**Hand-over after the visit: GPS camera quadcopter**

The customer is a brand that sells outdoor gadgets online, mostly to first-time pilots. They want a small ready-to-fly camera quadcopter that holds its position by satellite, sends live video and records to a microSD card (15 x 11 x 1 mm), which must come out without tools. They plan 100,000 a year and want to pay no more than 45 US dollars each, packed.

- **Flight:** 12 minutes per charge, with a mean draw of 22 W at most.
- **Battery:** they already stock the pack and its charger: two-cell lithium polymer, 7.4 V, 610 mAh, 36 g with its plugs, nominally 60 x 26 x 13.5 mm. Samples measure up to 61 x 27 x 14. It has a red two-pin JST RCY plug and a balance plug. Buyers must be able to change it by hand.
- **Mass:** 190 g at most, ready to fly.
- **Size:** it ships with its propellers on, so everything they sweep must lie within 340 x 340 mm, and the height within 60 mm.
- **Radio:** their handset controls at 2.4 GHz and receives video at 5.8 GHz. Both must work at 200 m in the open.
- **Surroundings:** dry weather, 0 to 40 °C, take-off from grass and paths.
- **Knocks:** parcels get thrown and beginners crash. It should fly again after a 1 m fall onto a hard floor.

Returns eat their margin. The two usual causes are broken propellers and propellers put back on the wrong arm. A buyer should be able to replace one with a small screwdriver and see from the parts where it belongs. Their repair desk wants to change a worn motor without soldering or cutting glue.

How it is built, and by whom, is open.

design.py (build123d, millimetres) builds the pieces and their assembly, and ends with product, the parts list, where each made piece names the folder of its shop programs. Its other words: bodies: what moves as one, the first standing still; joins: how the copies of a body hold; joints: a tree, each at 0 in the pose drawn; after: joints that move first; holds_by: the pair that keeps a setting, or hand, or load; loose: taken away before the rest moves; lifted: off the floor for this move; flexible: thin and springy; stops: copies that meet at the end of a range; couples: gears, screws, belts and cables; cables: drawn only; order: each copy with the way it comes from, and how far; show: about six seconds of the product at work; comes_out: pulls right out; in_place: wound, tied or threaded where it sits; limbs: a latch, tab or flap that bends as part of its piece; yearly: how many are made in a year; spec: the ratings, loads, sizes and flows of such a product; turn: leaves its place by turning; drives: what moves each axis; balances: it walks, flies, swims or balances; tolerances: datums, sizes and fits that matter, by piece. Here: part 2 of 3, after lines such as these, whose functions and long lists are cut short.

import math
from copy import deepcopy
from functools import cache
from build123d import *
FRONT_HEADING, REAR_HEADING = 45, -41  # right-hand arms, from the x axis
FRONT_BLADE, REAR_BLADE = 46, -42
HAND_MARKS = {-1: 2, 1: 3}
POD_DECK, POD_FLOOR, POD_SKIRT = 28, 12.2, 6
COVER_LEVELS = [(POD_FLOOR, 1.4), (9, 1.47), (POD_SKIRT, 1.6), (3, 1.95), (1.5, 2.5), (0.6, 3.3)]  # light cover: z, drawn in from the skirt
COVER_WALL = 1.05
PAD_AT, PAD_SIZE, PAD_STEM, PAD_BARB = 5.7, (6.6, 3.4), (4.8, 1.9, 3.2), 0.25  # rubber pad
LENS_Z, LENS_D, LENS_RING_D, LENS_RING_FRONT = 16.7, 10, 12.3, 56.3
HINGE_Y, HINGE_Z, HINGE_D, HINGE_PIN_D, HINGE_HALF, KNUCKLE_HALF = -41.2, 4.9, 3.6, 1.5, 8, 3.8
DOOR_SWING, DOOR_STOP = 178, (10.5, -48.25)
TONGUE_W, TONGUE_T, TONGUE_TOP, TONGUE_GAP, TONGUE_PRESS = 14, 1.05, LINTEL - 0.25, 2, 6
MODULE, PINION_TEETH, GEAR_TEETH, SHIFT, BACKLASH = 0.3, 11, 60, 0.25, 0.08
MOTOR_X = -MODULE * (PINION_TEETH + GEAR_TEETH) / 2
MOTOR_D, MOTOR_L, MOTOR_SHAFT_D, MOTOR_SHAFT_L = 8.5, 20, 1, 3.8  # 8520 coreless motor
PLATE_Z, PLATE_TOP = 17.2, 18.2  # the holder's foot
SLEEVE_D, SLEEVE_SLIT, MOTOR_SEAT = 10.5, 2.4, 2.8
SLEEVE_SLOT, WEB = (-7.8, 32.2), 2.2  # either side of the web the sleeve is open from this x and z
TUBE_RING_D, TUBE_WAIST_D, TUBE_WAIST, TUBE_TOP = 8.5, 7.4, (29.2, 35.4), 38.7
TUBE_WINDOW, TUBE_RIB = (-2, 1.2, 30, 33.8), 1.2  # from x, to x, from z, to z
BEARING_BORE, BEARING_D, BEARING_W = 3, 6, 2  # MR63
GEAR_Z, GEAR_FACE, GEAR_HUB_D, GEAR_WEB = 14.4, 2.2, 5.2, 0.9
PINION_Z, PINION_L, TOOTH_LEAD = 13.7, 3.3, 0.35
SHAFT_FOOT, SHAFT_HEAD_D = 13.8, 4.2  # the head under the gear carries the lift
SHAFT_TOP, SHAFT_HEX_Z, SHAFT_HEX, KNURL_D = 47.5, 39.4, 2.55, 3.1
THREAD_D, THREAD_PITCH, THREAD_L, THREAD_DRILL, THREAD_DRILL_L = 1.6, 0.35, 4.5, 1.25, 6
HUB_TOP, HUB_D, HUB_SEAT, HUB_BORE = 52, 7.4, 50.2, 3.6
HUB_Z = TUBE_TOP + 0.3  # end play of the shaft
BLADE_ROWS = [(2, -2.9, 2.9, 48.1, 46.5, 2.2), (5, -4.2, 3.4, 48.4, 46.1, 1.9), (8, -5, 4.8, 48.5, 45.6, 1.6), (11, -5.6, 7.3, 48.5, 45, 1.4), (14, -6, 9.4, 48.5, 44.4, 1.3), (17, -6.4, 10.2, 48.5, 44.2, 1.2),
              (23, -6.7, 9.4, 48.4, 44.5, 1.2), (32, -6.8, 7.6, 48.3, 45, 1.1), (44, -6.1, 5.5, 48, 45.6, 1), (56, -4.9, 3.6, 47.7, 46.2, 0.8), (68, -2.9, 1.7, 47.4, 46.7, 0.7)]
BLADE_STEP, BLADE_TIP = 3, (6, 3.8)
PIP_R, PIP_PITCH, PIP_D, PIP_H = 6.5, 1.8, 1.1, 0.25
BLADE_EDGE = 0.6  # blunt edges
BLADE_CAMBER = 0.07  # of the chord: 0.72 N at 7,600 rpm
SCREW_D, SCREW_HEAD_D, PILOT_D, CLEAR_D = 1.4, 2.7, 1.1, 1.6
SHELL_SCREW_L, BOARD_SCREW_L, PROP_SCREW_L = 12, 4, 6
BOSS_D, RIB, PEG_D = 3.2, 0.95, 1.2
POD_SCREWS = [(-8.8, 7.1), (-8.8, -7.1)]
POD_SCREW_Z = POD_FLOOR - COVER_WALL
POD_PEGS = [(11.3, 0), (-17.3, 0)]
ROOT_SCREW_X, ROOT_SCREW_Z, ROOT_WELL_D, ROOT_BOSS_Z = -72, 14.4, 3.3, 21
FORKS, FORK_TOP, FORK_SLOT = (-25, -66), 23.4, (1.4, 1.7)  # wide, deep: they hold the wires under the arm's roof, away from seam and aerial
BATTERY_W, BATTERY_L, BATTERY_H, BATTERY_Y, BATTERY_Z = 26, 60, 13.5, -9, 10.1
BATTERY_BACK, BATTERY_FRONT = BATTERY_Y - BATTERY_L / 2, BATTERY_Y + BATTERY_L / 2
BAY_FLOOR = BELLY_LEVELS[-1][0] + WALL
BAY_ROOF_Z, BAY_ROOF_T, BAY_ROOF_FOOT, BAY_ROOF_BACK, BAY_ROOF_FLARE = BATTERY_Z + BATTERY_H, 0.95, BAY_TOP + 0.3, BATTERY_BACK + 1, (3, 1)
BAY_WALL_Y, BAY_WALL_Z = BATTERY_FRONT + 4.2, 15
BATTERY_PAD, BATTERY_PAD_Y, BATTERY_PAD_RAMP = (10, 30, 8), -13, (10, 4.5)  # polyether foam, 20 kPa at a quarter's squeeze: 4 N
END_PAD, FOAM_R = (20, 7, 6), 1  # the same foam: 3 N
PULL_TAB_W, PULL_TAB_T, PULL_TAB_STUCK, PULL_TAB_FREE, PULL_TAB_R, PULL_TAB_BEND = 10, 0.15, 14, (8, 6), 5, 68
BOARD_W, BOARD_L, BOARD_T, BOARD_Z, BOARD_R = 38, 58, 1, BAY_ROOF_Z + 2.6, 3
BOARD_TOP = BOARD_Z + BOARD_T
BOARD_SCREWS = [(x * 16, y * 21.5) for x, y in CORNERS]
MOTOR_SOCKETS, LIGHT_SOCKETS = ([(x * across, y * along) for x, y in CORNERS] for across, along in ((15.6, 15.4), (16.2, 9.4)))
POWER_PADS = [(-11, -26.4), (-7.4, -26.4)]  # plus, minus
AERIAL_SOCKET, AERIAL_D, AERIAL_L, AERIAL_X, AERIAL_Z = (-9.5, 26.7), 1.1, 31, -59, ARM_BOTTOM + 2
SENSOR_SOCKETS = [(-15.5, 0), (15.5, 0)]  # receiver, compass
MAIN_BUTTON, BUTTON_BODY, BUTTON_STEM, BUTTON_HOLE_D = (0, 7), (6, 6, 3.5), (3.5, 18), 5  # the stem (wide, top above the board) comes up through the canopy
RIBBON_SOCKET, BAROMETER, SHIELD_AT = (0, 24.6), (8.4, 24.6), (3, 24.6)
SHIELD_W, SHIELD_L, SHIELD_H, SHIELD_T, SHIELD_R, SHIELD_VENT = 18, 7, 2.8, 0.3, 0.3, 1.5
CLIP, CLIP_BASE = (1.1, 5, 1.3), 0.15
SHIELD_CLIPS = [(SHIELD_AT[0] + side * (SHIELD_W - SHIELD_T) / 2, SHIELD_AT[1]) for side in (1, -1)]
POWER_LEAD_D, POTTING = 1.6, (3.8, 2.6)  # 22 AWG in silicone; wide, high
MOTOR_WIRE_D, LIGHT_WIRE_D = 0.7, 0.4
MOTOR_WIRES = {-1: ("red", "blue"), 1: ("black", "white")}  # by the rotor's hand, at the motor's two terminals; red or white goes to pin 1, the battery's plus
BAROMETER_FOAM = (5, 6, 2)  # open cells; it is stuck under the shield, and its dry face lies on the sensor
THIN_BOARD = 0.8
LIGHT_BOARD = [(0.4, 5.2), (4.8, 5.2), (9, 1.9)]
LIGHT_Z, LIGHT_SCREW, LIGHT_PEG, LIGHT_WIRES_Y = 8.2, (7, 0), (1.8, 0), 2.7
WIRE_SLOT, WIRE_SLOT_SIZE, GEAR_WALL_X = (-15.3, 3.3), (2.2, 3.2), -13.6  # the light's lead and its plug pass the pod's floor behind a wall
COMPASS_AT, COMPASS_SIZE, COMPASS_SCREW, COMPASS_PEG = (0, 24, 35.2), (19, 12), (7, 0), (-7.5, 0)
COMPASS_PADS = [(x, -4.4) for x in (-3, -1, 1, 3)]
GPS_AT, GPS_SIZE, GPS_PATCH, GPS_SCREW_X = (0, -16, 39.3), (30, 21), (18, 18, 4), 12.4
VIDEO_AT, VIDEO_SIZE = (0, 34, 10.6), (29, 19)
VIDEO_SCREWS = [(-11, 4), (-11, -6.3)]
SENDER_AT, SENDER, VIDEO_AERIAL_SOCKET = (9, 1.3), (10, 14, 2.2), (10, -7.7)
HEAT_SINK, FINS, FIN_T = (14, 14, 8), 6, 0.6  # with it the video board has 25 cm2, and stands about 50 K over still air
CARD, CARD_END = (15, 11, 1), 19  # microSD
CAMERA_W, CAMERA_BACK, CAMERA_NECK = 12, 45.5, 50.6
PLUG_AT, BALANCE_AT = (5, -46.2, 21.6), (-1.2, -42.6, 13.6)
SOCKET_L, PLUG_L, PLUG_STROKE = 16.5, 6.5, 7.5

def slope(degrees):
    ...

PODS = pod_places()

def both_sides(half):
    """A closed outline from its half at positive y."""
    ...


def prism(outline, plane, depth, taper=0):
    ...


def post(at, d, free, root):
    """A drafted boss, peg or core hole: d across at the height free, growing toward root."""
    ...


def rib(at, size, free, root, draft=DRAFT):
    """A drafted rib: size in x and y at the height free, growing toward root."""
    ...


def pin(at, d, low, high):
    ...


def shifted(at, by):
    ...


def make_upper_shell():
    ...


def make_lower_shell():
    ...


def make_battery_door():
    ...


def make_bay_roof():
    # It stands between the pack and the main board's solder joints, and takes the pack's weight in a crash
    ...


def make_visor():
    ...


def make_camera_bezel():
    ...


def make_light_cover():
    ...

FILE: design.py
def make_foot_pad():
    barb = COVER_LEVELS[-1][0] + COVER_WALL + 0.15
    with BuildPart() as pad:
        with BuildSketch():
            SlotOverall(*PAD_SIZE, rotation=90)
        extrude(amount=COVER_LEVELS[-1][0])
        fillet(pad.edges().group_by(Axis.Z)[0], 0.4)
        with BuildSketch(Plane.XY.offset(COVER_LEVELS[-1][0])):
            SlotOverall(*PAD_STEM[:2], rotation=90)
        extrude(amount=barb - COVER_LEVELS[-1][0])
        with BuildSketch(Plane.XY.offset(barb)):  # barb
            SlotOverall(PAD_STEM[0] + 2 * PAD_BARB, PAD_STEM[1] + 2 * PAD_BARB, rotation=90)
        extrude(amount=PAD_STEM[2] - barb, taper=20)
    return pad.part


# ---------------------------------------------------------------- rotor drive
def turned(profile, x=0):
    """A round piece from its half section (radius, z), about an upright axis at x."""
    with BuildPart() as body:
        with BuildSketch(Plane.XZ):
            with BuildLine():
                Polyline([(x + r, z) for r, z in profile], close=True)
            make_face()
        revolve(axis=Axis((x, 0, 0), (0, 0, 1)))
    return body.part


def holder_windows():
    """Through the tube, across the pod."""
    x0, x1, z0, z1 = TUBE_WINDOW
    with BuildPart() as windows:
        with BuildSketch(Plane.XZ):
            with Locations(((x0 + x1) / 2, (z0 + z1) / 2)):
                RectangleRounded(x1 - x0, z1 - z0, 1.2)
        extrude(amount=15, both=True)
    return windows.part


def holder_bores():
    """Motor seat over the pinion's hole; two bearing seats with the shaft's room between them."""
    seat, top, can = BEARING_D / 2 - 0.015, PLATE_TOP + MOTOR_L, MOTOR_D / 2 - 0.02
    motor = [(0, PLATE_Z), (2.3, PLATE_Z), (2.3, PLATE_TOP), (can, PLATE_TOP), (can, PLATE_TOP + MOTOR_SEAT), (can + 0.19, top), (0, top)]
    shaft = [(0, PLATE_Z), (seat + 0.3, PLATE_Z), (seat, PLATE_Z + 0.3), (seat, PLATE_Z + BEARING_W), (2.42, PLATE_Z + BEARING_W), (2.6, TUBE_TOP - BEARING_W),
             (seat, TUBE_TOP - BEARING_W), (seat, TUBE_TOP - 0.3), (seat + 0.3, TUBE_TOP), (0, TUBE_TOP)]
    crush_rib = prism([(0, PLATE_TOP), (1, PLATE_TOP), (1, top - 0.2), (0, top - 1.2)], Plane.XZ.offset(-1), 2) & rib((0, 0), (3, 0.4), top, PLATE_TOP)
    with BuildPart() as motor_bore:
        add(turned(motor))
        with PolarLocations(can - 0.025, 3):
            add(crush_rib, mode=Mode.SUBTRACT)
    return [Pos(MOTOR_X, 0) * motor_bore.part, turned(shaft)]


def make_motor_holder():
    ring, waist, top = TUBE_RING_D / 2, TUBE_WAIST_D / 2, PLATE_TOP + MOTOR_L
    low, high = TUBE_WAIST
    with BuildPart() as holder:
        with BuildSketch(Plane.XY.offset(PLATE_Z)):  # ears for the pegs and screws
            for a, b in (POD_PEGS, POD_SCREWS):
                with Locations(((a[0] + b[0]) / 2, 0)):
                    SlotCenterToCenter(math.dist(a, b), 3, rotation=90 * (a[0] == b[0]))
        extrude(amount=PLATE_TOP - PLATE_Z)
        add(turned([(0, PLATE_Z), (ring + 0.3, PLATE_Z), (ring + 0.05, low), (waist, low + 0.4), (waist, high - 0.3), (ring, high), (ring - 0.08, TUBE_TOP), (0, TUBE_TOP)]))
        add(rib((waist - 0.3, 0), (2 * (ring - waist) + 0.3, TUBE_RIB), high + 0.5, low - 0.5))
        add(post((MOTOR_X, 0), SLEEVE_D, top, PLATE_Z))
        add([rib((SLEEVE_SLOT[0] + 1.4, side * (WEB / 2 + 2.3)), (2.8, 4), SLEEVE_SLOT[1], top + 1) for side in (1, -1)], mode=Mode.SUBTRACT)
        add(rib((MOTOR_X / 2 + 0.5, 0), (4.4, WEB), top - 0.6, PLATE_Z))
        add(prism([(ring - 0.2, PLATE_TOP - 0.5), (POD_PEGS[0][0] - 2, PLATE_TOP - 0.5), (ring - 0.2, PLATE_TOP + 2.4)], Plane.XZ.offset(-RIB / 2), RIB))  # gusset
        add([*holder_bores(), holder_windows()], mode=Mode.SUBTRACT)
        add(rib((MOTOR_X - MOTOR_D / 2, 0), (3, SLEEVE_SLIT), PLATE_TOP, top + 1), mode=Mode.SUBTRACT)  # slit to its floor, the sleeve springs; it takes the leads
        add([pin(at, CLEAR_D, PLATE_Z, PLATE_TOP) for at in POD_SCREWS] + [pin(at, PEG_D + 0.15, PLATE_Z, PLATE_TOP) for at in POD_PEGS], mode=Mode.SUBTRACT)
    return holder.part


def spur_outline(teeth, shift, z):
    """Involute teeth of 20 degrees, the first on the x axis."""
    pitch = MODULE * teeth / 2
    base, root, tip = pitch * math.cos(math.radians(20)), pitch + MODULE * (shift - 1.25), pitch + MODULE * (shift + 0.9)
    involute = lambda r: math.sqrt(max((r / base) ** 2 - 1, 0)) - math.acos(min(base / r, 1))
    half = lambda r: (MODULE * (math.pi / 2 + 2 * shift * slope(20)) - BACKLASH / 2) / (2 * pitch) + involute(pitch) - involute(r)
    polar = lambda r, angle: (r * math.cos(angle), r * math.sin(angle))
    start = max(base, root)
    flank = [start, (start + tip) / 2, tip]
    with BuildSketch(Plane.XY.offset(z)) as outline:
        with BuildLine():
            for k in range(teeth):
                at, following = (2 * math.pi * n / teeth for n in (k, k + 1))
                for side in (-1, 1):
                    ThreePointArc(*(polar(r, at + side * half(r)) for r in flank))
                Line(polar(tip, at - half(tip)), polar(tip, at + half(tip)))
                radii = [start, root] if start > root else [root]
                Polyline([polar(r, at + half(start)) for r in radii] + [polar(r, following - half(start)) for r in radii[::-1]])
        make_face()
    return outline.sketch


def tooth_lead(teeth, shift, face, inward):
    """The ring that is taken off the teeth's ends, so that they slide into mesh."""
    tip = MODULE * (teeth / 2 + shift + 0.9)
    return turned([(tip - 2 * TOOTH_LEAD, face), (tip + 0.2, face), (tip + 0.2, face + inward * (TOOTH_LEAD + 0.1))])


def make_pinion():
    """It is pressed on until the motor's shaft meets the floor of its bore."""
    bore, floor, top = MOTOR_SHAFT_D / 2 - 0.01, PLATE_TOP - MOTOR_SHAFT_L, PINION_Z + PINION_L
    with BuildPart() as pinion:
        extrude(spur_outline(PINION_TEETH, SHIFT, PINION_Z), amount=PINION_L, dir=(0, 0, 1))
        add([turned([(0, floor), (bore, floor), (bore, top - 0.3), (bore + 0.12, top), (0, top)]), tooth_lead(PINION_TEETH, SHIFT, PINION_Z, 1)], mode=Mode.SUBTRACT)
    return pinion.part


def make_rotor_gear():
    rim, hub, bore = MODULE * (GEAR_TEETH / 2 - 4.7), GEAR_HUB_D / 2, KNURL_D / 2 - 0.04
    recess, top = (GEAR_FACE - GEAR_WEB) / 2, GEAR_Z + GEAR_FACE
    with BuildPart() as gear:
        extrude(spur_outline(GEAR_TEETH, -SHIFT, GEAR_Z), amount=GEAR_FACE, dir=(0, 0, 1))
        add(tooth_lead(GEAR_TEETH, -SHIFT, top, -1), mode=Mode.SUBTRACT)
        for face, floor in ((GEAR_Z, GEAR_Z + recess), (top, top - recess)):
            add(turned([(0, face), (rim, face), (rim - 0.2, floor), (0, floor)]), mode=Mode.SUBTRACT)
        add(turned([(0, GEAR_Z), (hub - 0.05, GEAR_Z), (hub, GEAR_Z + recess + 0.4), (hub - 0.05, PLATE_Z - 0.5), (1.95, PLATE_Z), (0, PLATE_Z)]))
        add(turned([(0, GEAR_Z), (bore + 0.2, GEAR_Z), (bore, GEAR_Z + 0.3), (bore, PLATE_Z), (0, PLATE_Z)]), mode=Mode.SUBTRACT)
        with BuildSketch(Plane.XY.offset(GEAR_Z)):
            with PolarLocations((rim + hub) / 2, 6):
                Circle(1.5)
        extrude(amount=GEAR_FACE, mode=Mode.SUBTRACT)
    return gear.part


def make_rotor_shaft():
    head, knurl, journal = SHAFT_HEAD_D / 2, KNURL_D / 2, BEARING_BORE / 2
    with BuildPart() as shaft:
        add(turned([(0, SHAFT_FOOT), (head - 0.2, SHAFT_FOOT), (head, SHAFT_FOOT + 0.2), (head, GEAR_Z), (knurl, GEAR_Z), (knurl, PLATE_Z - 0.3), (journal, PLATE_Z - 0.3), (journal, SHAFT_HEX_Z), (0, SHAFT_HEX_Z)]))
        with BuildSketch(Plane.XY.offset(SHAFT_HEX_Z)):
            RegularPolygon(SHAFT_HEX / 2, 6, major_radius=False)
        extrude(amount=SHAFT_TOP - SHAFT_HEX_Z)
        add(turned([(SHAFT_HEX / 2 - 0.1, SHAFT_TOP), (knurl, SHAFT_TOP), (knurl, SHAFT_TOP - 0.5)]), mode=Mode.SUBTRACT)
        drill, floor = THREAD_DRILL / 2, SHAFT_TOP - THREAD_DRILL_L
        add(turned([(0, SHAFT_TOP), (THREAD_D / 2, SHAFT_TOP), (THREAD_D / 2, SHAFT_TOP - THREAD_L), (drill, SHAFT_TOP - THREAD_L), (drill, floor), (0, floor - 0.6 * drill)]), mode=Mode.SUBTRACT)
    return shaft.part


def blade_stations():
    """The blade's rows at even steps, on smooth curves."""
    radii = [row[0] for row in BLADE_ROWS]
    curves = [Edge.make_spline([Vector(row[0], row[k], row[min(k + 2, 5)]) for row in BLADE_ROWS], parameters=radii) for k in (1, 2, 5)]
    rows = []
    for r in range(radii[0], radii[-1] + 1, BLADE_STEP):
        lead, trail, thick = (Vector(curve.geom_adaptor().Value(r)) for curve in curves)
        rows.append((r, lead.Y, trail.Y, lead.Z, trail.Z, thick.Y))
    return rows


def blade_line(row, side):
    """Points across a blade: on its back (1), its face (-1) or midway (0)."""
    _, lead, trail, lead_z, trail_z, thick = row
    chord = trail - lead
    return [(lead + f * chord, lead_z + f * (trail_z - lead_z) + full * BLADE_CAMBER * chord + side * (BLADE_EDGE + full * (thick - BLADE_EDGE)) / 2) for f, full in ((0, 0), (0.3, 1), (0.65, 0.75), (1, 0))]


@cache
def plain_propeller():
    """Turns clockwise, seen from above."""
    hub = HUB_D / 2
    with BuildPart() as blade:
        for row in blade_stations():
            with BuildSketch(Plane.YZ.offset(row[0])):
                with BuildLine():
                    back, face = blade_line(row, 1), blade_line(row, -1)
                    Spline(back)
                    Line(back[-1], face[-1])
                    Spline(face[::-1])
                    Line(face[0], back[0])
                make_face()
        loft()
        reach, lead, trail = BLADE_ROWS[-1][:3]
        with BuildSketch(Plane.XY.offset(HUB_Z)):  # the rounded tip
            with Locations((reach - BLADE_TIP[0] - 0.05, (lead + trail) / 2)):
                Rectangle(2 * BLADE_TIP[0], 12, align=(Align.MIN, Align.CENTER))
                Ellipse(*BLADE_TIP, mode=Mode.SUBTRACT)
        extrude(amount=HUB_TOP - HUB_Z, mode=Mode.SUBTRACT)
    with BuildPart() as propeller:
        with BuildSketch(Plane.XZ):
            with BuildLine():
                Polyline((2.7, HUB_TOP), (0, HUB_TOP), (0, HUB_Z), (1.95, HUB_Z), (2.55, HUB_Z + 0.3))
                ThreePointArc((2.55, HUB_Z + 0.3), (3.3, 42.2), (hub, 45.8))
                Line((hub, 45.8), (hub, 48.6))
                ThreePointArc((hub, 48.6), (3.4, 50.5), (2.7, HUB_TOP))
            make_face()
        revolve(axis=Axis.Z)
        with PolarLocations(0, 2):
            add(blade.part)
        mouth = BEARING_BORE / 2 + 0.05
        add(turned([(0, HUB_Z), (mouth, HUB_Z), (mouth, SHAFT_HEX_Z + 0.2), (SHAFT_HEX / 2 - 0.1, SHAFT_HEX_Z + 0.8), (0, SHAFT_HEX_Z + 0.8)]), mode=Mode.SUBTRACT)
        with BuildSketch(Plane.XY.offset(SHAFT_HEX_Z)):  # drive hexagon
            RegularPolygon(SHAFT_HEX / 2 + 0.04, 6, major_radius=False)
        extrude(amount=SHAFT_TOP - SHAFT_HEX_Z, mode=Mode.SUBTRACT)
        add([pin((0, 0), THREAD_D + 0.2, SHAFT_TOP, HUB_TOP), post((0, 0), HUB_BORE, HUB_SEAT, HUB_TOP + 1)], mode=Mode.SUBTRACT)
    return propeller.part


def hand_pips(hand):
    """On the back of each blade, at its root."""
    pips = []
    for k in range(HAND_MARKS[hand]):
        at = (PIP_R + k * PIP_PITCH, 0)
        back = max(point.Z for point, _ in plain_propeller().find_intersection_points(Axis((*at, 0), (0, 0, 1))))
        pips += [Rot(0, 0, angle) * post(at, PIP_D, back + PIP_H, back - 0.5) for angle in (0, 180)]
    return pips


def make_propeller_a():
    with BuildPart() as propeller:
        add(plain_propeller())
        add(hand_pips(-1))
    return propeller.part


def make_propeller_b():
    """Turns anticlockwise."""
    with BuildPart() as propeller:
        add(mirror(plain_propeller(), Plane.XZ, mode=Mode.PRIVATE))
        add(hand_pips(1))
    return propeller.part


def make_motor_can():
    """The front face on z = 0, the shaft pointing down."""
    with BuildPart() as can:
        add(pin((0, 0), MOTOR_D, 0, MOTOR_L))
        fillet(can.edges().filter_by(GeomType.CIRCLE), 0.4)
        add(pin((0, 0), 3, -0.5, 0))
        with Locations((0, 1, MOTOR_L + 0.7), (0, -1, MOTOR_L + 0.7)):  # terminals
            Box(1.2, 0.9, 1.6)
        with Locations((1.2, 0, MOTOR_L + 0.4)):  # suppression capacitor
            Box(0.8, 1.6, 0.8)
        add(pin((0, 0), MOTOR_SHAFT_D + 0.06, -0.5, MOTOR_L - 2), mode=Mode.SUBTRACT)
    return can.part


def make_motor_shaft():
    with BuildPart() as shaft:
        add(pin((0, 0), MOTOR_SHAFT_D, -MOTOR_SHAFT_L, MOTOR_L - 2.1))
        chamfer(shaft.edges().group_by(Axis.Z)[0], 0.1)
        add(pin((0, 0), MOTOR_SHAFT_D + 0.06, 0.4 - MOTOR_SHAFT_L, PINION_Z + PINION_L - 0.4 - PLATE_TOP))  # knurl, drawn plain at its crests
    return shaft.part


def make_bearing_ring(inside, outside):
    with BuildPart() as ring:
        with BuildSketch():
            Circle(outside / 2)
            Circle(inside / 2, mode=Mode.SUBTRACT)
        extrude(amount=BEARING_W)
    return ring.part


def make_bearing_inner():
    return make_bearing_ring(BEARING_BORE, 4.1)


def make_bearing_outer():
    return make_bearing_ring(4.2, BEARING_D)


# ---------------------------------------------------------------- standard parts
def make_tapping_screw(length):
    head = SCREW_HEAD_D / 2
    with BuildPart() as screw:
        add(turned([(0, -length), (0.15, -length), (SCREW_D / 2, 1.1 - length), (SCREW_D / 2, 0), (head, 0), (head, 0.67), (0.95, 1.16), (0, 1.16)]))
        with BuildSketch(Plane.XY.offset(1.16)):
            Rectangle(1.5, 0.35)
            Rectangle(0.35, 1.5)
        extrude(amount=-0.6, mode=Mode.SUBTRACT)
    return screw.part


def make_shell_screw():
    return make_tapping_screw(SHELL_SCREW_L)


def make_board_screw():
    return make_tapping_screw(BOARD_SCREW_L)


def make_compass_screw():
    return make_tapping_screw(BOARD_SCREW_L)


def make_propeller_screw():
    with BuildPart() as screw:
        add(turned([(0, -PROP_SCREW_L), (0.6, -PROP_SCREW_L), (THREAD_D / 2, 0.2 - PROP_SCREW_L), (THREAD_D / 2, 0), (1.6, 0), (1.6, 0.58), (1, 1.3), (0, 1.3)]))
        with BuildSketch(Plane.XY.offset(1.3)):
            Rectangle(1.7, 0.4)
            Rectangle(0.4, 1.7)
        extrude(amount=-0.7, mode=Mode.SUBTRACT)
    return screw.part


def make_hinge_pin():
    with BuildPart() as dowel:
        add(pin((0, 0), HINGE_PIN_D, 0, 2 * HINGE_HALF))
        chamfer(dowel.edges().filter_by(GeomType.CIRCLE), 0.15)
        add(pin((0, 0), HINGE_PIN_D + 0.06, HINGE_HALF + KNUCKLE_HALF + 1, 2 * HINGE_HALF - 0.5))  # knurl, drawn plain at its crests
    return dowel.part


ON_FLOOR, UNDER_CEILING = (Align.CENTER, Align.CENTER, Align.MIN), (Align.CENTER, Align.CENTER, Align.MAX)


def make_main_board():
    with BuildPart() as board:
        with BuildSketch():
            RectangleRounded(BOARD_W, BOARD_L, BOARD_R)
            with Locations(BOARD_SCREWS):
                Circle(CLEAR_D / 2 + 0.1, mode=Mode.SUBTRACT)
        extrude(amount=BOARD_T)
    return board.part


def make_light_board():
    with BuildPart() as board:
        add(prism(both_sides(LIGHT_BOARD), Plane.XY, THIN_BOARD))
        add([pin(LIGHT_SCREW, CLEAR_D, 0, THIN_BOARD), pin(LIGHT_PEG, PEG_D + 0.2, 0, THIN_BOARD)], mode=Mode.SUBTRACT)
    return board.part


def make_front_light_board():
    return make_light_board()


def make_rear_light_board():
    return make_light_board()


def make_compass_board():
    with BuildPart() as board:
        with BuildSketch():
            RectangleRounded(*COMPASS_SIZE, 1)
        extrude(amount=THIN_BOARD)
        add([pin(COMPASS_SCREW, CLEAR_D, 0, THIN_BOARD), pin(COMPASS_PEG, PEG_D + 0.2, 0, THIN_BOARD)], mode=Mode.SUBTRACT)
    return board.part


def make_ribbon_shield():
    with BuildPart() as shield:
        with BuildSketch(Plane.XZ) as section:
            Rectangle(SHIELD_W, SHIELD_H, align=(Align.CENTER, Align.MIN))
            fillet(section.vertices().group_by(Axis.Y)[-1], SHIELD_R + SHIELD_T)
            RectangleRounded(SHIELD_W - 2 * SHIELD_T, 2 * (SHIELD_H - SHIELD_T), SHIELD_R, mode=Mode.SUBTRACT)
        extrude(amount=SHIELD_L / 2, both=True)
        add(pin((0, 0), SHIELD_VENT, 0, SHIELD_H), mode=Mode.SUBTRACT)
    return shield.part


def make_shield_clip():
    with BuildPart() as clip:
        Box(*CLIP, align=ON_FLOOR)
        with Locations((0, 0, CLIP_BASE)):
            Box(SHIELD_T - 0.04, *CLIP[1:], align=ON_FLOOR, mode=Mode.SUBTRACT)
    return clip.part


def make_lead_potting():
    """A bead of silicone over the battery lead's solder joints takes the pull of unplugging."""
    with BuildPart() as bead:
        with BuildSketch():
            SlotCenterToCenter(math.dist(*POWER_PADS), POTTING[0])
        extrude(amount=POTTING[1])
        fillet(bead.edges().group_by(Axis.Z)[-1], 1)
        add([pin((side * math.dist(*POWER_PADS) / 2, 0), POWER_LEAD_D, 0, POTTING[1]) for side in (1, -1)], mode=Mode.SUBTRACT)
    return bead.part


def make_foam(size):
    with BuildPart() as foam:
        with BuildSketch():
            RectangleRounded(*size[:2], FOAM_R)
        extrude(amount=size[2])
    return foam.part


def battery_pad_outline():
    """Seen from the side, with a ramp toward the door."""
    _, long, high = BATTERY_PAD
    return [(-long / 2, 0), (long / 2, 0), (long / 2, high), (BATTERY_PAD_RAMP[0] - long / 2, high), (-long / 2, high - BATTERY_PAD_RAMP[1])]


def make_battery_pad():
    return prism(battery_pad_outline(), Plane.XY, BATTERY_PAD[0])


def make_end_pad():
    return make_foam(END_PAD)


def make_pull_tab():
    """Stuck under the pack's end, which is at y = 0; its free end curls up inside the door."""
    flat, rising = PULL_TAB_FREE
    with BuildPart() as tab:
        with BuildSketch(Plane.YZ):
            with BuildLine():
                stuck = Line((PULL_TAB_STUCK, -PULL_TAB_T / 2), (-flat, -PULL_TAB_T / 2))
                curl = JernArc(stuck @ 1, stuck % 1, PULL_TAB_R + PULL_TAB_T / 2, -PULL_TAB_BEND)
                PolarLine(curl @ 1, rising, direction=curl % 1)
            trace(line_width=PULL_TAB_T)
        extrude(amount=PULL_TAB_W / 2, both=True)
    return tab.part


def make_barometer_foam():
    return make_foam(BAROMETER_FOAM)


def make_battery():
    with BuildPart() as pack:
        Box(BATTERY_W, BATTERY_L, BATTERY_H, align=ON_FLOOR)
        fillet(pack.edges().filter_by(Axis.Y), 2)
        chamfer(pack.faces().filter_by(Axis.Y).edges(), 0.6)
    return pack.part


def make_battery_plug():
    """JST RCY, two poles at 2.5 mm, its nose toward -x; two bevelled edges key it."""
    with BuildPart() as plug:
        with Locations((-PLUG_STROKE / 2, 0, 0)):
            Box(PLUG_STROKE, 2.52, 5)
        chamfer(plug.edges().filter_by(Axis.X).group_by(Axis.Z)[-1], 0.6)
        with Locations((PLUG_L / 2, 0, 0)):
            Box(PLUG_L, 3.3, 5.6)
    return plug.part


def make_power_socket():
    with BuildPart() as mouth:
        with Locations((-PLUG_STROKE / 2, 0, 0)):
            Box(PLUG_STROKE, 2.5, 5)
        chamfer(mouth.edges().filter_by(Axis.X).group_by(Axis.Z)[-1], 0.59)
    with BuildPart() as socket:
        with Locations((-SOCKET_L / 2, 0, 0)):
            Box(SOCKET_L, 3.9, 6.4)
        add(mouth.part, mode=Mode.SUBTRACT)
    return socket.part


def make_balance_plug():
    """JST XH, three poles at 2.5 mm; its leads leave at y = 0."""
    with BuildPart() as plug:
        with Locations((0, -3.75, 0)):
            Box(8.2, 7.5, 4)
        with Locations((0, -0.5, 0)):
            Box(9.8, 1, 4)
        with Locations([(x, -7.5, 0) for x in (-2.5, 0, 2.5)]):
            Box(1, 4, 1, mode=Mode.SUBTRACT)
    return plug.part


def make_sensor_socket():
    """JST SH, four poles at 1 mm, top entry."""
    with BuildPart() as socket:
        Box(2.9, 6, 4.25, align=ON_FLOOR)
        with Locations((0, 0, 1.25)):
            Box(1.9, 5, 3, align=ON_FLOOR, mode=Mode.SUBTRACT)
    return socket.part


def make_sensor_plug():
    with BuildPart() as plug:
        with Locations((0, 0, 1.25)):
            Box(1.92, 5, 3, align=ON_FLOOR)
        with Locations((0, 0, 4.25)):
            Box(2.8, 7, 1.2, align=ON_FLOOR)
    return plug.part


def motor_plug_body(grip):
    """Its nose is narrower than its body, so it goes in one way only."""
    return prism(both_sides([(2.4, 1.5 + grip), (-1, 1.5 + grip), (-1, 1.1), (-1.6, 1.1)]), Plane.XY.offset(0.3), 1.25)


def make_motor_socket():
    """Molex Pico-EZmate, two poles at 1.2 mm, 2.5 A: the plug is pressed in from above, and its wires leave toward +x."""
    with BuildPart() as socket:
        with Locations((0.25, 0)):
            Box(4.5, 4.2, 1.4, align=ON_FLOOR)
        add(motor_plug_body(0), mode=Mode.SUBTRACT)
        with Locations((2.45, 0, 0.3)):
            Box(0.2, 2.4, 1.1, align=ON_FLOOR, mode=Mode.SUBTRACT)
    return socket.part


def make_motor_plug():
    return motor_plug_body(0.01)


def light_plug_body(grip):
    """A rib on one side keys it."""
    return prism(both_sides([(0.75, 0.3), (0.45 + grip, 0.3), (0.45 + grip, 1.3), (-0.65 - grip, 1.3)]), Plane.XY.offset(0.4), 2.4)


def make_light_socket():
    """JST SUR, two poles at 0.8 mm, top entry."""
    with BuildPart() as socket:
        Box(2.1, 3.8, 2, align=ON_FLOOR)
        add(light_plug_body(0), mode=Mode.SUBTRACT)
    return socket.part


def make_light_plug():
    return light_plug_body(0.01)


def make_aerial_socket():
    """Hirose U.FL."""
    with BuildPart() as socket:
        Box(2.6, 2.6, 0.35, align=ON_FLOOR)
        add(pin((0, 0), 2, 0, 1.25))
    return socket.part


def make_aerial_plug():
    """Its lead leaves toward +x."""
    with BuildPart() as plug:
        add(pin((0, 0), 2.5, 0.35, 2.3))
        with Locations((1.5, 0, 1.7)):
            Box(3, 1.3, 1.2)
        add(pin((0, 0), 1.98, 0.35, 1.25), mode=Mode.SUBTRACT)
    return plug.part


def make_heat_sink():
    wide, long, high = HEAT_SINK
    with BuildPart() as sink:
        Box(wide, long, 1.2, align=ON_FLOOR)
        with GridLocations((wide - FIN_T) / (FINS - 1), 0, FINS, 1):
            Box(FIN_T, long, high, align=ON_FLOOR)
    return sink.part


def make_main_button():
    """Surface-mount tactile switch with a long stem."""
    with BuildPart() as button:
        Box(*BUTTON_BODY, align=ON_FLOOR)
        add(pin((0, 0), BUTTON_STEM[0], BUTTON_BODY[2], BUTTON_STEM[1]))
    return button.part


def make_ribbon_socket():
    """Six poles at 0.5 mm, open toward +y."""
    with BuildPart() as socket:
        Box(6.1, 5.6, 2, align=ON_FLOOR)
        with Locations((0, 2.8, 1)):
            Box(3.6, 2, 0.4, mode=Mode.SUBTRACT)
    return socket.part


def make_gps_receiver():
    """The board's top face on z = 0, the screened receiver and its socket under it."""
    with BuildPart() as receiver:
        Box(*GPS_SIZE, THIN_BOARD, align=UNDER_CEILING)
        fillet(receiver.edges().filter_by(Axis.Z), 2)
        with Locations((0, -2, -THIN_BOARD)):
            Box(16, 12, 2, align=UNDER_CEILING)
        with Locations((-4, 8, -THIN_BOARD)):
            Box(6, 4, 2.9, align=UNDER_CEILING)
        add([pin((side * GPS_SCREW_X, 0), CLEAR_D + 0.2, -THIN_BOARD, 0) for side in (1, -1)], mode=Mode.SUBTRACT)
    return receiver.part


def make_gps_patch():
    with BuildPart() as patch:
        Box(*GPS_PATCH, align=ON_FLOOR)
        chamfer(patch.edges().filter_by(Axis.Z), 1.2)
        add(pin((0, 1.5), 2, 0, GPS_PATCH[2] + 0.4))
    return patch.part


def make_screening_foil():
    with BuildPart() as foil:
        Box(20, 14, 0.1, align=UNDER_CEILING)
    return foil.part


def make_video_board():
    """The board's underside on z = 0: card socket under it, screened sender and two ribbon sockets on top."""
    with BuildPart() as board:
        Box(*VIDEO_SIZE, THIN_BOARD, align=ON_FLOOR)
        fillet(board.edges().filter_by(Axis.Z), 1.5)
        with Locations((VIDEO_SIZE[0] / 2 - 6.5, 0, 0)):
            Box(13, CARD[1] + 2, 1.6, align=UNDER_CEILING)
        with Locations((CARD_END - CARD[0] / 2, 0, -0.3)):
            Box(*CARD[:2], CARD[2] - 0.02, align=UNDER_CEILING, mode=Mode.SUBTRACT)
        with Locations((*SENDER_AT, THIN_BOARD)):
            Box(*SENDER, align=ON_FLOOR)
        with Locations((-1.5, 4, THIN_BOARD), (-1.5, -6.5, THIN_BOARD)):
            Box(8, 4, 2, align=ON_FLOOR)
        add([pin(at, CLEAR_D + 0.2, 0, THIN_BOARD) for at in VIDEO_SCREWS], mode=Mode.SUBTRACT)
    return board.part


def make_memory_card():
    with BuildPart() as card:
        Box(*CARD, align=UNDER_CEILING)
    return card.part


def make_aerial():
    """The radiating end of a coaxial lead, along x."""
    with BuildPart() as aerial:
        with BuildSketch(Plane.YZ):
            Circle(AERIAL_D / 2)
        extrude(amount=AERIAL_L)
    return aerial.part


def make_control_aerial():
    return make_aerial()


def make_video_aerial():
    return make_aerial()


def make_camera():
    """Along z, its back on z = 0."""
    neck, front = CAMERA_NECK - CAMERA_BACK, LENS_RING_FRONT - CAMERA_BACK - 0.3
    with BuildPart() as camera:
        Box(CAMERA_W, CAMERA_W, neck, align=ON_FLOOR)
        add(turned([(0, neck), (LENS_D / 2, neck), (LENS_D / 2, front), (LENS_D / 2 - 0.8, front), (2.4, front - 0.8), (2.8, front - 1.2), (2.8, front - 2), (0, front - 2)]))
    return camera.part


def make_camera_lens():
    floor = LENS_RING_FRONT - CAMERA_BACK - 2.3
    with BuildPart() as lens:
        with BuildSketch(Plane.XZ):
            with BuildLine():
                Polyline((0, floor + 1.6), (0, floor), (2.8, floor), (2.8, floor + 0.8))
                TangentArc((0, floor + 1.6), (2.8, floor + 0.8), tangent=(1, 0))
            make_face()
        revolve(axis=Axis.Z)
    return lens.part


# ---------------------------------------------------------------- wiring
ROTORS = ["front right", "front left", "rear left", "rear right"]
BLADES = [FRONT_BLADE - FRONT_HEADING, FRONT_HEADING - FRONT_BLADE, REAR_HEADING - REAR_BLADE, REAR_BLADE - REAR_HEADING]
FLIP = Rot(180, 0, 0)


def spot(place, *at):
    return (place * Pos(*at)).position


def lead(d, finish, corners, body="frame"):
    """A wire through these corners, each rounded to a little over three diameters."""
    corners = [Vector(p) for p in corners]
    ways = [(b - a).normalized() for a, b in zip(corners, corners[1:])]
    through = [(corners[0], ways[0])]
    for corner, before, after in zip(corners[1:], ways, ways[1:]):
        reach = max(3.1 * d * slope(before.get_angle(after) / 2), 0.6)
        through += [(corner - before * reach, before), (corner + after * reach, after)]
    through.append((corners[-1], ways[-1]))
    return {"d": d, "finish": finish, "through": [[body, [round(v, 2) for v in p], [round(v, 3) for v in way]] for p, way in through]}

def arm_leads(place, hand, motor_socket, light_socket):
    """Two motor wires and two light wires: from the pod through both forks, past the root boss, and round the board's edge into their plugs."""
    right, front = (math.copysign(1, v) for v in motor_socket)
    light_z = FORK_TOP - FORK_SLOT[1] + LIGHT_WIRE_D / 2 + 0.02
    motor_z = light_z + (LIGHT_WIRE_D + MOTOR_WIRE_D) / 2
    leads = []
    for k, side in enumerate((1, -1)):
        def arm(d, z):
            passing = 3.1 * hand + side * (d / 2 + 0.05)
            return [spot(place, x, y, z) for x, y in ((FORKS[1] - 1.5, side * d / 2), (ROOT_SCREW_X + 1.2, passing), (ROOT_SCREW_X - 5, passing))]

        top, back, y = PLATE_TOP + MOTOR_L + 1.2, MOTOR_X - MOTOR_D / 2 - 0.75, side * MOTOR_WIRE_D / 2
        motor = [(MOTOR_X - 0.6, side * 0.7, top), (back, y, top), (back, y, motor_z)]
        edge, pole, plug_z = right * (BOARD_W / 2 + 1.9 + 0.45 * side * hand), motor_socket[1] + right * side * hand * 0.6, BOARD_TOP + 0.9
        plug = [(edge, front * (21.5 - 0.3 * side * hand), motor_z), (edge, pole, motor_z), (edge, pole, plug_z), (motor_socket[0] + right * 2.4, pole, plug_z)]
        leads.append(lead(MOTOR_WIRE_D, f"{MOTOR_WIRES[hand][k]} plastic", [spot(place, *p) for p in motor] + arm(MOTOR_WIRE_D, motor_z) + plug))

        y, tray, (slot_x, slot_y) = side * LIGHT_WIRES_Y, POD_FLOOR - 0.3, shifted(WIRE_SLOT, (0, side * 0.25 - 0.7))
        light = [(LIGHT_PEG[0], y, LIGHT_Z), (LIGHT_PEG[0], y, tray), (-3, y, tray), (-11, slot_y, tray), (slot_x, slot_y, tray), (slot_x, slot_y, 15.6), (-20.6, slot_y - 0.4, 15.6),
                 (-21.6, side * LIGHT_WIRE_D / 2, light_z)]
        edge, pole, plug_z = right * (BOARD_W / 2 + 0.75 + 0.25 * side * hand), light_socket[1] + right * side * 0.4, BOARD_TOP + 2.8
        plug = [(edge, front * 20.5, light_z - 0.6), (edge, pole, light_z - 0.6), (edge, pole, plug_z + 1.5), (light_socket[0], pole, plug_z + 1.5), (light_socket[0], pole, plug_z)]
        leads.append(lead(LIGHT_WIRE_D, ("yellow plastic", "black plastic")[k], [spot(place, *p) for p in light] + arm(LIGHT_WIRE_D, light_z) + plug))
    return leads


def power_leads():
    """The board's lead lies in a loop over the bay roof, and the pack's is folded under the plugs, so that these come well out of the tail."""
    x, y, z = PLUG_AT
    leads = []
    for k, colour in enumerate(("red plastic", "black plastic")):
        pole, (pad_x, pad_y), inner = z + 1.25 - 2.5 * k, POWER_PADS[k], 1.8 * k
        low, fold, back, front, loop = 13.2 - inner, BATTERY_BACK - 1.3 - 1.4 * k, inner - 36.4, pad_y + 2.6 - inner, 35
        pack = [(0, BATTERY_BACK, low), (1.5 + k, fold, low), (16.5, fold, low), (16.6, y, pole), (x + PLUG_L, y, pole)]
        board = [(x - SOCKET_L, y, pole), (-16.6, y, pole), (-16.6, back, 30 - k), (-10, back, 30.6), (15.5 - inner, back, 29.8), (15.5 - inner, front, loop), (pad_x + 10, front, loop), (pad_x, pad_y, loop), (pad_x, pad_y, BOARD_TOP)]
        leads += [lead(POWER_LEAD_D, colour, pack, "battery"), lead(POWER_LEAD_D, colour, board)]
    x, y, z = BALANCE_AT
    for k, colour in ((-1, "red plastic"), (0, "blue plastic"), (1, "black plastic")):
        run, rise = z - 0.9 - 0.9 * k, -12.9 - 0.9 * k
        leads.append(lead(0.8, colour, [(x + 2.5 * k, y, z), (x + 2.5 * k, -39.9, run), (rise, -39.9, run), (rise, -40.4, 21 + 0.9 * k), (-8, -40.4, 21 + 0.9 * k), (-6, BATTERY_BACK, 21 + 0.9 * k)], "battery"))
    return leads


def body_leads():
    leads = []
    plug_top = BOARD_TOP + 5.45
    loop_z, low_z, gps_z, high = plug_top + 2.2, BOARD_TOP + 3.8, GPS_AT[2] - 2.3, COMPASS_AT[2] + 2.4
    for k, colour in enumerate(("red", "black", "yellow", "green")):  # each lead is folded, and long enough to be plugged in while the top stands on edge beside the frame
        a = k - 1.5
        folded = lambda side, x, y: [(x, y - side * a, plug_top), (x, y - side * a, loop_z), *((side * 9.5 + a, *p) for p in ((y - side * a, loop_z), (-22, loop_z), (-22, low_z), (15.5, low_z)))]
        receiver = folded(-1, *SENSOR_SOCKETS[0]) + [(a - 9.5, 15.5, gps_z + 1), (a - 4, 5, gps_z), (a - 4, GPS_AT[1] + 10, gps_z)]
        pad_x, pad_y = shifted(COMPASS_AT, COMPASS_PADS[k])
        compass = folded(1, *SENSOR_SOCKETS[1]) + [(pad_x, 15.5, high), (pad_x, pad_y, high), (pad_x, pad_y, COMPASS_AT[2])]
        leads += [lead(0.6, f"{colour} plastic", receiver), lead(0.6, f"{colour.replace('green', 'white')} plastic", compass)]
    socket_z = VIDEO_AT[2] + THIN_BOARD + 1
    leads.append(lead(0.3, "amber plastic", [(0, CAMERA_BACK, LENS_Z), (0, 42.5, LENS_Z), (-1.5, 42.5, socket_z), (-1.5, VIDEO_AT[1] + 6, socket_z)]))
    leads.append(lead(0.3, "white plastic", [(-1.5, VIDEO_AT[1] - 4.5, socket_z), (-1.5, 32, socket_z), (0, 32, BOARD_TOP + 1), (0, RIBBON_SOCKET[1] + 1.8, BOARD_TOP + 1)]))
    # aerials: 2.4 GHz on the floor of the front left arm, 5.8 GHz on that of the front right one, 7 mm under the wires
    outboard = lambda place, side: [spot(place, *p) for p in ((ROOT_SCREW_X - 4, side * 3.7, 17.4), (FORKS[1] + 0.5, side * 3, 16), (AERIAL_X - 2, 0, AERIAL_Z), (AERIAL_X, 0, AERIAL_Z))]
    (x, y), z = AERIAL_SOCKET, BOARD_TOP + 1.7
    leads.append(lead(0.8, "grey plastic", [(x, y + 3, z), (x, y + 6.3, z), (-17, 29.5, 18), *outboard(PODS[1], -1)]))
    (x, y), z = shifted(VIDEO_AT, VIDEO_AERIAL_SOCKET), VIDEO_AT[2] + THIN_BOARD + 1.7
    leads.append(lead(0.8, "grey plastic", [(x + 3, y, z), (x + 7, y, z), (21.5, 28, 17), *outboard(PODS[0], 1)]))
    return leads


if __name__ == "__main__":
    holder, can, motor_shaft, pinion, gear, shaft = make_motor_holder(), make_motor_can(), make_motor_shaft(), make_pinion(), make_rotor_gear(), make_rotor_shaft()
    inner, outer, cover, pad = make_bearing_inner(), make_bearing_outer(), make_light_cover(), make_foot_pad()
    propeller_a, propeller_b, propeller_screw = make_propeller_a(), make_propeller_b(), make_propeller_screw()
    shell_screw, board_screw, socket, plug = make_shell_screw(), make_board_screw(), make_sensor_socket(), make_sensor_plug()
    front_light, rear_light = make_front_light_board(), make_rear_light_board()
    rotors = [place * Rot(0, 0, angle) for place, angle in zip(PODS, BLADES)]
    bearings = [place * Pos(0, 0, z) for place in PODS for z in (PLATE_Z, TUBE_TOP - BEARING_W)]
    motor_ports, light_ports = ([Pos(x, y, BOARD_TOP) * Rot(0, 0, 180 * (x < 0)) for x, y in sockets] for sockets in (MOTOR_SOCKETS, LIGHT_SOCKETS))
    aerial_ports = [Pos(*AERIAL_SOCKET, BOARD_TOP) * Rot(0, 0, 90), Pos(VIDEO_AT) * Pos(*VIDEO_AERIAL_SOCKET, THIN_BOARD)]
    camera = Pos(0, CAMERA_BACK, LENS_Z) * Rot(-90, 0, 0)
    assembly = Compound(children=[
        Location() * make_lower_shell(),  # Lower shell-1
        Location() * make_upper_shell(),  # Upper shell-1
        Location() * make_visor(),  # Visor-1
        Location() * make_camera_bezel(),  # Camera bezel-1
        Location() * make_battery_door(),  # Battery door-1
        Pos(-HINGE_HALF, HINGE_Y, HINGE_Z) * Rot(0, 90, 0) * make_hinge_pin(),  # Hinge pin-1
        *[place * cover for place in PODS],  # Light cover
        *[place * Pos(PAD_AT, 0) * pad for place in PODS],  # Foot pad
        *[place * holder for place in PODS],  # Motor holder
        *[place * Pos(MOTOR_X, 0, PLATE_TOP) * can for place in PODS],  # Motor can
        *[place * Pos(MOTOR_X, 0, PLATE_TOP) * motor_shaft for place in PODS],  # Motor shaft
        *[place * Pos(MOTOR_X, 0) * pinion for place in PODS],  # Pinion
        *[place * Rot(0, 0, 180 / GEAR_TEETH) * gear for place in PODS],  # Rotor gear
        *[place * shaft for place in rotors],  # Rotor shaft
        *[place * inner for place in bearings],  # Bearing inner ring
        *[place * outer for place in bearings],  # Bearing outer ring
        *[place * propeller_a for place in rotors[::2]],  # Propeller A
        *[place * propeller_b for place in rotors[1::2]],  # Propeller B
        *[place * Pos(0, 0, HUB_SEAT) * propeller_screw for place in rotors],  # Propeller screw
        *[place * Pos(*at, POD_SCREW_Z) * FLIP * shell_screw for place in PODS for at in POD_SCREWS],  # Shell screw
        *[place * Pos(ROOT_SCREW_X, 0, ROOT_SCREW_Z) * FLIP * shell_screw for place in PODS],  # Shell screw
        *[place * Pos(0, 0, LIGHT_Z) * FLIP * front_light for place in PODS[:2]],  # Front light board
        *[place * Pos(0, 0, LIGHT_Z) * FLIP * rear_light for place in PODS[2:]],  # Rear light board
        *[place * Pos(*LIGHT_SCREW, LIGHT_Z - THIN_BOARD) * FLIP * board_screw for place in PODS],  # Board screw
        Pos(0, 0, BOARD_Z) * make_main_board(),  # Main board-1
        Location() * make_bay_roof(),  # Bay roof-1
        *[Pos(*at, BOARD_TOP) * shell_screw for at in BOARD_SCREWS],  # Shell screw
        *[place * make_motor_socket() for place in motor_ports],  # Motor socket
        *[place * make_motor_plug() for place in motor_ports],  # Motor plug
        *[place * make_light_socket() for place in light_ports],  # Light socket
        *[place * make_light_plug() for place in light_ports],  # Light plug
        *[place * make_aerial_socket() for place in aerial_ports],  # Aerial socket
        *[place * make_aerial_plug() for place in aerial_ports],  # Aerial plug
        *[Pos(*at, BOARD_TOP) * socket for at in SENSOR_SOCKETS],  # Sensor socket
        *[Pos(*at, BOARD_TOP) * plug for at in SENSOR_SOCKETS],  # Sensor plug
        Pos(*RIBBON_SOCKET, BOARD_TOP) * make_ribbon_socket(),  # Ribbon socket-1
        Pos(*MAIN_BUTTON, BOARD_TOP) * make_main_button(),  # Main button-1
        *[Pos(*at, BOARD_TOP) * make_shield_clip() for at in SHIELD_CLIPS],  # Shield clip
        Pos(*SHIELD_AT, BOARD_TOP + CLIP_BASE) * make_ribbon_shield(),  # Ribbon shield-1
        Pos((POWER_PADS[0][0] + POWER_PADS[1][0]) / 2, POWER_PADS[0][1], BOARD_TOP) * make_lead_potting(),  # Lead potting-1
        Pos(*BAROMETER, BOARD_TOP + CLIP_BASE + SHIELD_H - SHIELD_T) * FLIP * make_barometer_foam(),  # Barometer foam-1
        Plane.YZ.location * Pos(BATTERY_PAD_Y, BAY_FLOOR, -BATTERY_PAD[0] / 2) * make_battery_pad(),  # Battery pad-1
        Pos(0, BAY_WALL_Y, (BAY_WALL_Z + BAY_ROOF_Z) / 2) * Rot(90, 0, 0) * make_end_pad(),  # End pad-1
        Pos(VIDEO_AT) * make_video_board(),  # Video board-1
        Pos(VIDEO_AT) * Pos(*SENDER_AT, THIN_BOARD + SENDER[2]) * make_heat_sink(),  # Heat sink-1
        *[Pos(VIDEO_AT) * Pos(*at, THIN_BOARD) * board_screw for at in VIDEO_SCREWS],  # Board screw
        Pos(VIDEO_AT) * Pos(CARD_END - CARD[0] / 2, 0, -0.3) * make_memory_card(),  # Memory card-1
        PODS[1] * Pos(AERIAL_X, 0, AERIAL_Z) * make_control_aerial(),  # Control aerial-1
        PODS[0] * Pos(AERIAL_X, 0, AERIAL_Z) * make_video_aerial(),  # Video aerial-1
        camera * make_camera(),  # Camera-1
        camera * make_camera_lens(),  # Camera lens-1
        Pos(GPS_AT) * make_gps_receiver(),  # GPS receiver-1
        Pos(GPS_AT) * make_gps_patch(),  # GPS patch aerial-1
        Pos(GPS_AT) * Pos(0, -2, -THIN_BOARD - 2) * make_screening_foil(),  # Screening foil-1
        *[Pos(GPS_AT) * Pos(side * GPS_SCREW_X, 0, -THIN_BOARD) * FLIP * board_screw for side in (1, -1)],  # Board screw
        Pos(COMPASS_AT) * FLIP * make_compass_board(),  # Compass board-1
        Pos(COMPASS_AT) * Pos(*COMPASS_SCREW, -THIN_BOARD) * FLIP * make_compass_screw(),  # Compass screw-1
        Pos(0, BATTERY_Y, BATTERY_Z) * make_battery(),  # Battery-1
        Pos(0, BATTERY_BACK, BATTERY_Z) * make_pull_tab(),  # Pull tab-1
        Pos(PLUG_AT) * make_battery_plug(),  # Battery plug-1
        Pos(PLUG_AT) * make_power_socket(),  # Power socket-1
        Pos(BALANCE_AT) * make_balance_plug(),  # Balance plug-1
    ])


def copies(name, *numbers):
    return [f"{name}-{n}" for n in numbers]


def propeller(n):
    return f"Propeller {'BA'[n % 2]}-{(n + 1) // 2}"


def drive_unit(n):
    """Holder, bearings, motor and shaft are built aside, and no press fit is made through the balls.
    The shaft goes into the lower bearing against a sleeve that reaches down the empty tube, and is turned until its gear finds the mesh.
    The upper bearing goes in last, under a punch that bears on both rings, with the shaft's head on the anvil."""
    bearing = lambda k: [f"Bearing outer ring-{k}", f"Bearing inner ring-{k}"]
    return [
        {"group": f"geared shaft {n}", "steps": [{"put": [f"Rotor shaft-{n}"]}, {"put": [f"Rotor gear-{n}"], "from": UP, "travel": 36}]},
        {"group": f"motor {n}", "steps": [{"put": [f"Motor can-{n}", f"Motor shaft-{n}"]}, {"put": [f"Pinion-{n}"], "from": DOWN, "travel": 6}]},
        {"group": f"drive {n}", "steps": [
            {"put": [f"Motor holder-{n}"]},
            {"put": bearing(2 * n - 1), "from": DOWN, "travel": 5},
            {"put": [f"@motor {n}"], "from": UP, "travel": 28},
            {"put": [f"@geared shaft {n}"], "from": DOWN, "travel": 34},
            {"put": bearing(2 * n), "from": UP, "travel": 14}]},
        {"put": [f"@drive {n}"], "from": UP, "travel": 15},
    ]


UP, DOWN, FOUR = [0, 0, 1], [0, 0, -1], (1, 2, 3, 4)
MOTOR = "coreless DC motor 8.5 x 20, knurled shaft 1, 7.4 V, 48000 rpm, 1.6 A, with 10 nF suppression capacitor and lead"
BEARING = "ball bearing MR63 3 x 6 x 2"
CAMERA = "camera module 1280 x 720 with lens and ribbon"
RECEIVER = "GPS receiver module 3.3 V with 18 x 18 ceramic patch aerial"
WHITE = "#f4f4f2 plastic"
ARM_SOCKETS = copies("Motor socket", *FOUR) + copies("Light socket", *FOUR)
DOOR_OPEN = {"tongue": TONGUE_PRESS, "door": DOOR_SWING}

product = {
    "name": "GPS camera quadcopter drone",
    "yearly": 100000,
    "balances": True,
    "pieces": {
        "Lower shell": {"folder": "lower_shell", "material": "ABS", "finish": WHITE},
        "Upper shell": {"folder": "upper_shell", "material": "ABS", "finish": WHITE},
        "Battery door": {"folder": "battery_door", "material": "ABS", "finish": WHITE},
        "Bay roof": {"folder": "bay_roof", "material": "ABS", "finish": WHITE},
        "Visor": {"folder": "visor", "material": "PC", "finish": "#17191c plastic"},  # smoked and translucent
        "Camera bezel": {"folder": "camera_bezel", "material": "ABS", "finish": "#c8202a plastic"},
        "Light cover": {"folder": "light_cover", "material": "PC", "finish": "#74787c plastic"},  # smoked and translucent
        "Foot pad": {"folder": "foot_pad", "material": "TPE", "finish": "dark grey rubber"},
        "Motor holder": {"folder": "motor_holder", "material": "PA6-GF30", "finish": WHITE},
        "Pinion": {"folder": "pinion", "material": "acetal (POM)", "finish": "#e8e4d8 plastic"},
        "Rotor gear": {"folder": "rotor_gear", "material": "acetal (POM)", "finish": "#e8e4d8 plastic"},
        "Rotor shaft": {"folder": "rotor_shaft", "material": "stainless steel 304", "finish": "steel"},
        "Propeller A": {"folder": "propeller_a", "material": "PA6", "finish": WHITE},
        "Propeller B": {"folder": "propeller_b", "material": "PA6", "finish": WHITE},
        "Main board": {"folder": "main_board", "material": "FR4", "finish": "green"},
        "Front light board": {"folder": "front_light_board", "material": "FR4", "finish": "white"},
        "Rear light board": {"folder": "rear_light_board", "material": "FR4", "finish": "white"},
        "Compass board": {"folder": "compass_board", "material": "FR4", "finish": "green"},
        "Ribbon shield": {"folder": "ribbon_shield", "material": "brass C260", "finish": "tin"},  # it lies under the compass, so it is not magnetic
        "Battery pad": {"folder": "battery_pad", "material": "foam", "finish": "black foam"},
        "End pad": {"folder": "end_pad", "material": "foam", "finish": "black foam"},
        "Barometer foam": {"folder": "barometer_foam", "material": "foam", "finish": "black foam"},
        "Motor can": {"bought": MOTOR, "material": "steel", "finish": "blackened steel", "grams": 5},
        "Motor shaft": {"bought": MOTOR, "material": "stainless steel", "finish": "steel", "grams": 0.15},
        "Bearing inner ring": {"bought": BEARING, "material": "bearing steel", "finish": "steel", "grams": 0.07},
        "Bearing outer ring": {"bought": BEARING, "material": "bearing steel", "finish": "steel", "grams": 0.15},
        "Shell screw": {"bought": f"TAPPING {SCREW_D}x{SHELL_SCREW_L}"},
        "Board screw": {"bought": f"TAPPING {SCREW_D}x{BOARD_SCREW_L}"},
        "Compass screw": {"bought": f"TAPPING {SCREW_D}x{BOARD_SCREW_L}", "material": "brass", "finish": "brass"},
        "Propeller screw": {"bought": f"pan head screw M{THREAD_D} x {PROP_SCREW_L} with nylon locking patch", "material": "steel", "finish": "blackened steel", "grams": 0.14,
                            "threads": [{"male": True, "d": THREAD_D, "pitch": THREAD_PITCH, "from": [0, 0, 0], "to": [0, 0, -PROP_SCREW_L]}]},
        "Hinge pin": {"bought": f"knurled hinge pin {HINGE_PIN_D} x {2 * HINGE_HALF}", "material": "stainless steel", "finish": "steel", "grams": 0.2},
        "Battery": {"bought": "lithium polymer battery pack 2S 7.4 V 0.61 Ah 25C", "material": "pouch cells", "finish": "black plastic", "grams": 35},
        "Pull tab": {"bought": "self-adhesive polyester pull tab 10 x 34 x 0.15", "material": "PET", "finish": "black plastic", "grams": 0.07, "flexible": True},
        "Battery plug": {"bought": "JST RCY plug, 2 poles, on the battery's 22 AWG lead", "material": "PA6", "finish": "red plastic", "grams": 0.3},
        "Power socket": {"bought": "JST RCY socket, 2 poles, with 22 AWG silicone lead", "material": "PA6", "finish": "red plastic", "grams": 0.3},
        "Balance plug": {"bought": "JST XH plug, 3 poles, on the battery's lead", "material": "PA6", "finish": "white plastic", "grams": 0.2},
        "Sensor socket": {"bought": "JST SH socket BM04B-SRSS-TB", "material": "PA6", "finish": "#e8e0c8 plastic", "grams": 0.1},
        "Sensor plug": {"bought": "JST SH plug SHR-04V-S-B with lead", "material": "PA6", "finish": "white plastic", "grams": 0.1},
        "Motor socket": {"bought": "Molex Pico-EZmate socket 78171-0002, 2.5 A", "material": "PA6", "finish": "#e8e0c8 plastic", "grams": 0.03},
        "Motor plug": {"bought": "Molex Pico-EZmate plug 78172-0002, 2.5 A, on the motor's lead", "material": "PA6", "finish": "black plastic", "grams": 0.03},
        "Light socket": {"bought": "JST SUR socket BM02B-SURS-TF", "material": "PA6", "finish": "#e8e0c8 plastic", "grams": 0.02},
        "Light plug": {"bought": "JST SUR plug 02SUR-32S with lead", "material": "PA6", "finish": "white plastic", "grams": 0.02},
        "Aerial socket": {"bought": "coaxial socket U.FL-R-SMT-1", "material": "phosphor bronze", "finish": "gold", "grams": 0.02},
        "Aerial plug": {"bought": "coaxial plug U.FL, on the aerial's lead", "material": "phosphor bronze", "finish": "gold", "grams": 0.04},
        "Heat sink": {"bought": "finned aluminium heat sink 14 x 14 x 8 with thermal adhesive tape", "material": "aluminium", "finish": "black anodised aluminium", "grams": 1.5},
        "Ribbon socket": {"bought": "ribbon socket FH12-6S-0.5SH", "material": "PA6", "finish": "#e8e0c8 plastic", "grams": 0.1},
        "Main button": {"bought": "surface-mount tactile switch 6 x 6 x 18", "material": "PA6", "finish": "black plastic", "grams": 0.3},
        "Shield clip": {"bought": "surface-mount shield clip 5 x 1.1 x 1.3 for 0.3 sheet", "material": "phosphor bronze", "finish": "tin", "grams": 0.02},
        "Lead potting": {"bought": "neutral-cure silicone adhesive", "material": "silicone", "finish": "white rubber", "grams": 0.06},
        "Camera": {"bought": CAMERA, "material": "PC", "finish": "black plastic", "grams": 1.8},
        "Camera lens": {"bought": CAMERA, "material": "glass", "finish": "#1c2a38 plastic", "grams": 0.1},
        "Video board": {"bought": "video recorder and 5.8 GHz transmitter module 7.4 V 1.8 W with microSD socket", "material": "FR4", "finish": "#1d4f8a plastic", "grams": 4.5},
        "Control aerial": {"bought": "coaxial whip aerial 2.4 GHz with lead", "material": "copper", "finish": "grey plastic", "grams": 0.1},
        "Video aerial": {"bought": "coaxial sleeve aerial 5.8 GHz with lead", "material": "copper", "finish": "grey plastic", "grams": 0.1},
        "Memory card": {"bought": "microSD card", "material": "PC", "finish": "black plastic", "grams": 0.25},
        "GPS receiver": {"bought": RECEIVER, "material": "FR4", "finish": "#1f6b3a plastic", "grams": 2},
        "GPS patch aerial": {"bought": RECEIVER, "material": "ceramic", "finish": "#cdb596 plastic", "grams": 5.5},
        "Screening foil": {"bought": "self-adhesive copper foil 20 x 14", "material": "copper", "finish": "copper", "grams": 0.15},
    },
    "bodies": {
        "frame": [],
        **{f"{name} rotor": [f"Rotor shaft-{n}", f"Rotor gear-{n}", propeller(n), f"Propeller screw-{n}", *copies("Bearing inner ring", 2 * n - 1, 2 * n)] for n, name in zip(FOUR, ROTORS)},
        **{f"{name} motor": [f"Motor shaft-{n}", f"Pinion-{n}"] for n, name in zip(FOUR, ROTORS)},
        "door": ["Battery door-1"],
        "battery": ["Battery-1", "Pull tab-1", "Balance plug-1"],
        "power plugs": ["Battery plug-1", "Power socket-1"],
    },
    "joins": [
        *[[f"{a}-{n}", f"{b}-{n}", "press"] for n in FOUR for a, b in (("Motor can", "Motor holder"), ("Pinion", "Motor shaft"), ("Rotor gear", "Rotor shaft"))],
        *[[f"Foot pad-{n}", f"Light cover-{n}", "snap"] for n in FOUR],
        # The shaft is only a close push fit in its inner rings; gear, hub and the holder's shoulders locate the bearings
        *[[f"{a}-{k}", f"{b}-{n}", "press"] for n in FOUR for k in (2 * n - 1, 2 * n) for a, b in (("Bearing outer ring", "Motor holder"), ("Bearing inner ring", "Rotor shaft"))],
        ["Visor-1", "Upper shell-1", "glue"], ["Camera-1", "Camera bezel-1", "glue"], ["Camera-1", "Lower shell-1", "glue"], ["Hinge pin-1", "Lower shell-1", "press"],
        *[[part, "Main board-1", "solder"] for part in ("Main button-1", "Sensor socket-1", "Sensor socket-2", "Ribbon socket-1", "Shield clip-1", "Shield clip-2", "Aerial socket-1", *ARM_SOCKETS)],
        ["Aerial socket-2", "Video board-1", "solder"], ["Heat sink-1", "Video board-1", "glue"],
        ["Shield clip-1", "Ribbon shield-1", "clamp"], ["Shield clip-2", "Ribbon shield-1", "clamp"], ["Lead potting-1", "Main board-1", "glue"],
        ["Barometer foam-1", "Ribbon shield-1", "glue"], ["Battery pad-1", "Lower shell-1", "glue"], ["End pad-1", "Bay roof-1", "glue"], ["Pull tab-1", "Battery-1", "glue"],
        ["Screening foil-1", "GPS receiver-1", "glue"],
        ["Control aerial-1", "Lower shell-1", "glue"], ["Video aerial-1", "Lower shell-1", "glue"],
        # Plugs hold by their contact springs, the card by its socket's latch; power and balance plugs hang on their leads behind the door
        *[[f"{kind} plug-{n}", f"{kind} socket-{n}", "press"] for kind, count in (("Sensor", 2), ("Aerial", 2), ("Motor", 4), ("Light", 4)) for n in FOUR[:count]],
        ["Battery plug-1", "Power socket-1", "press"], ["Memory card-1", "Video board-1", "press"],
    ],
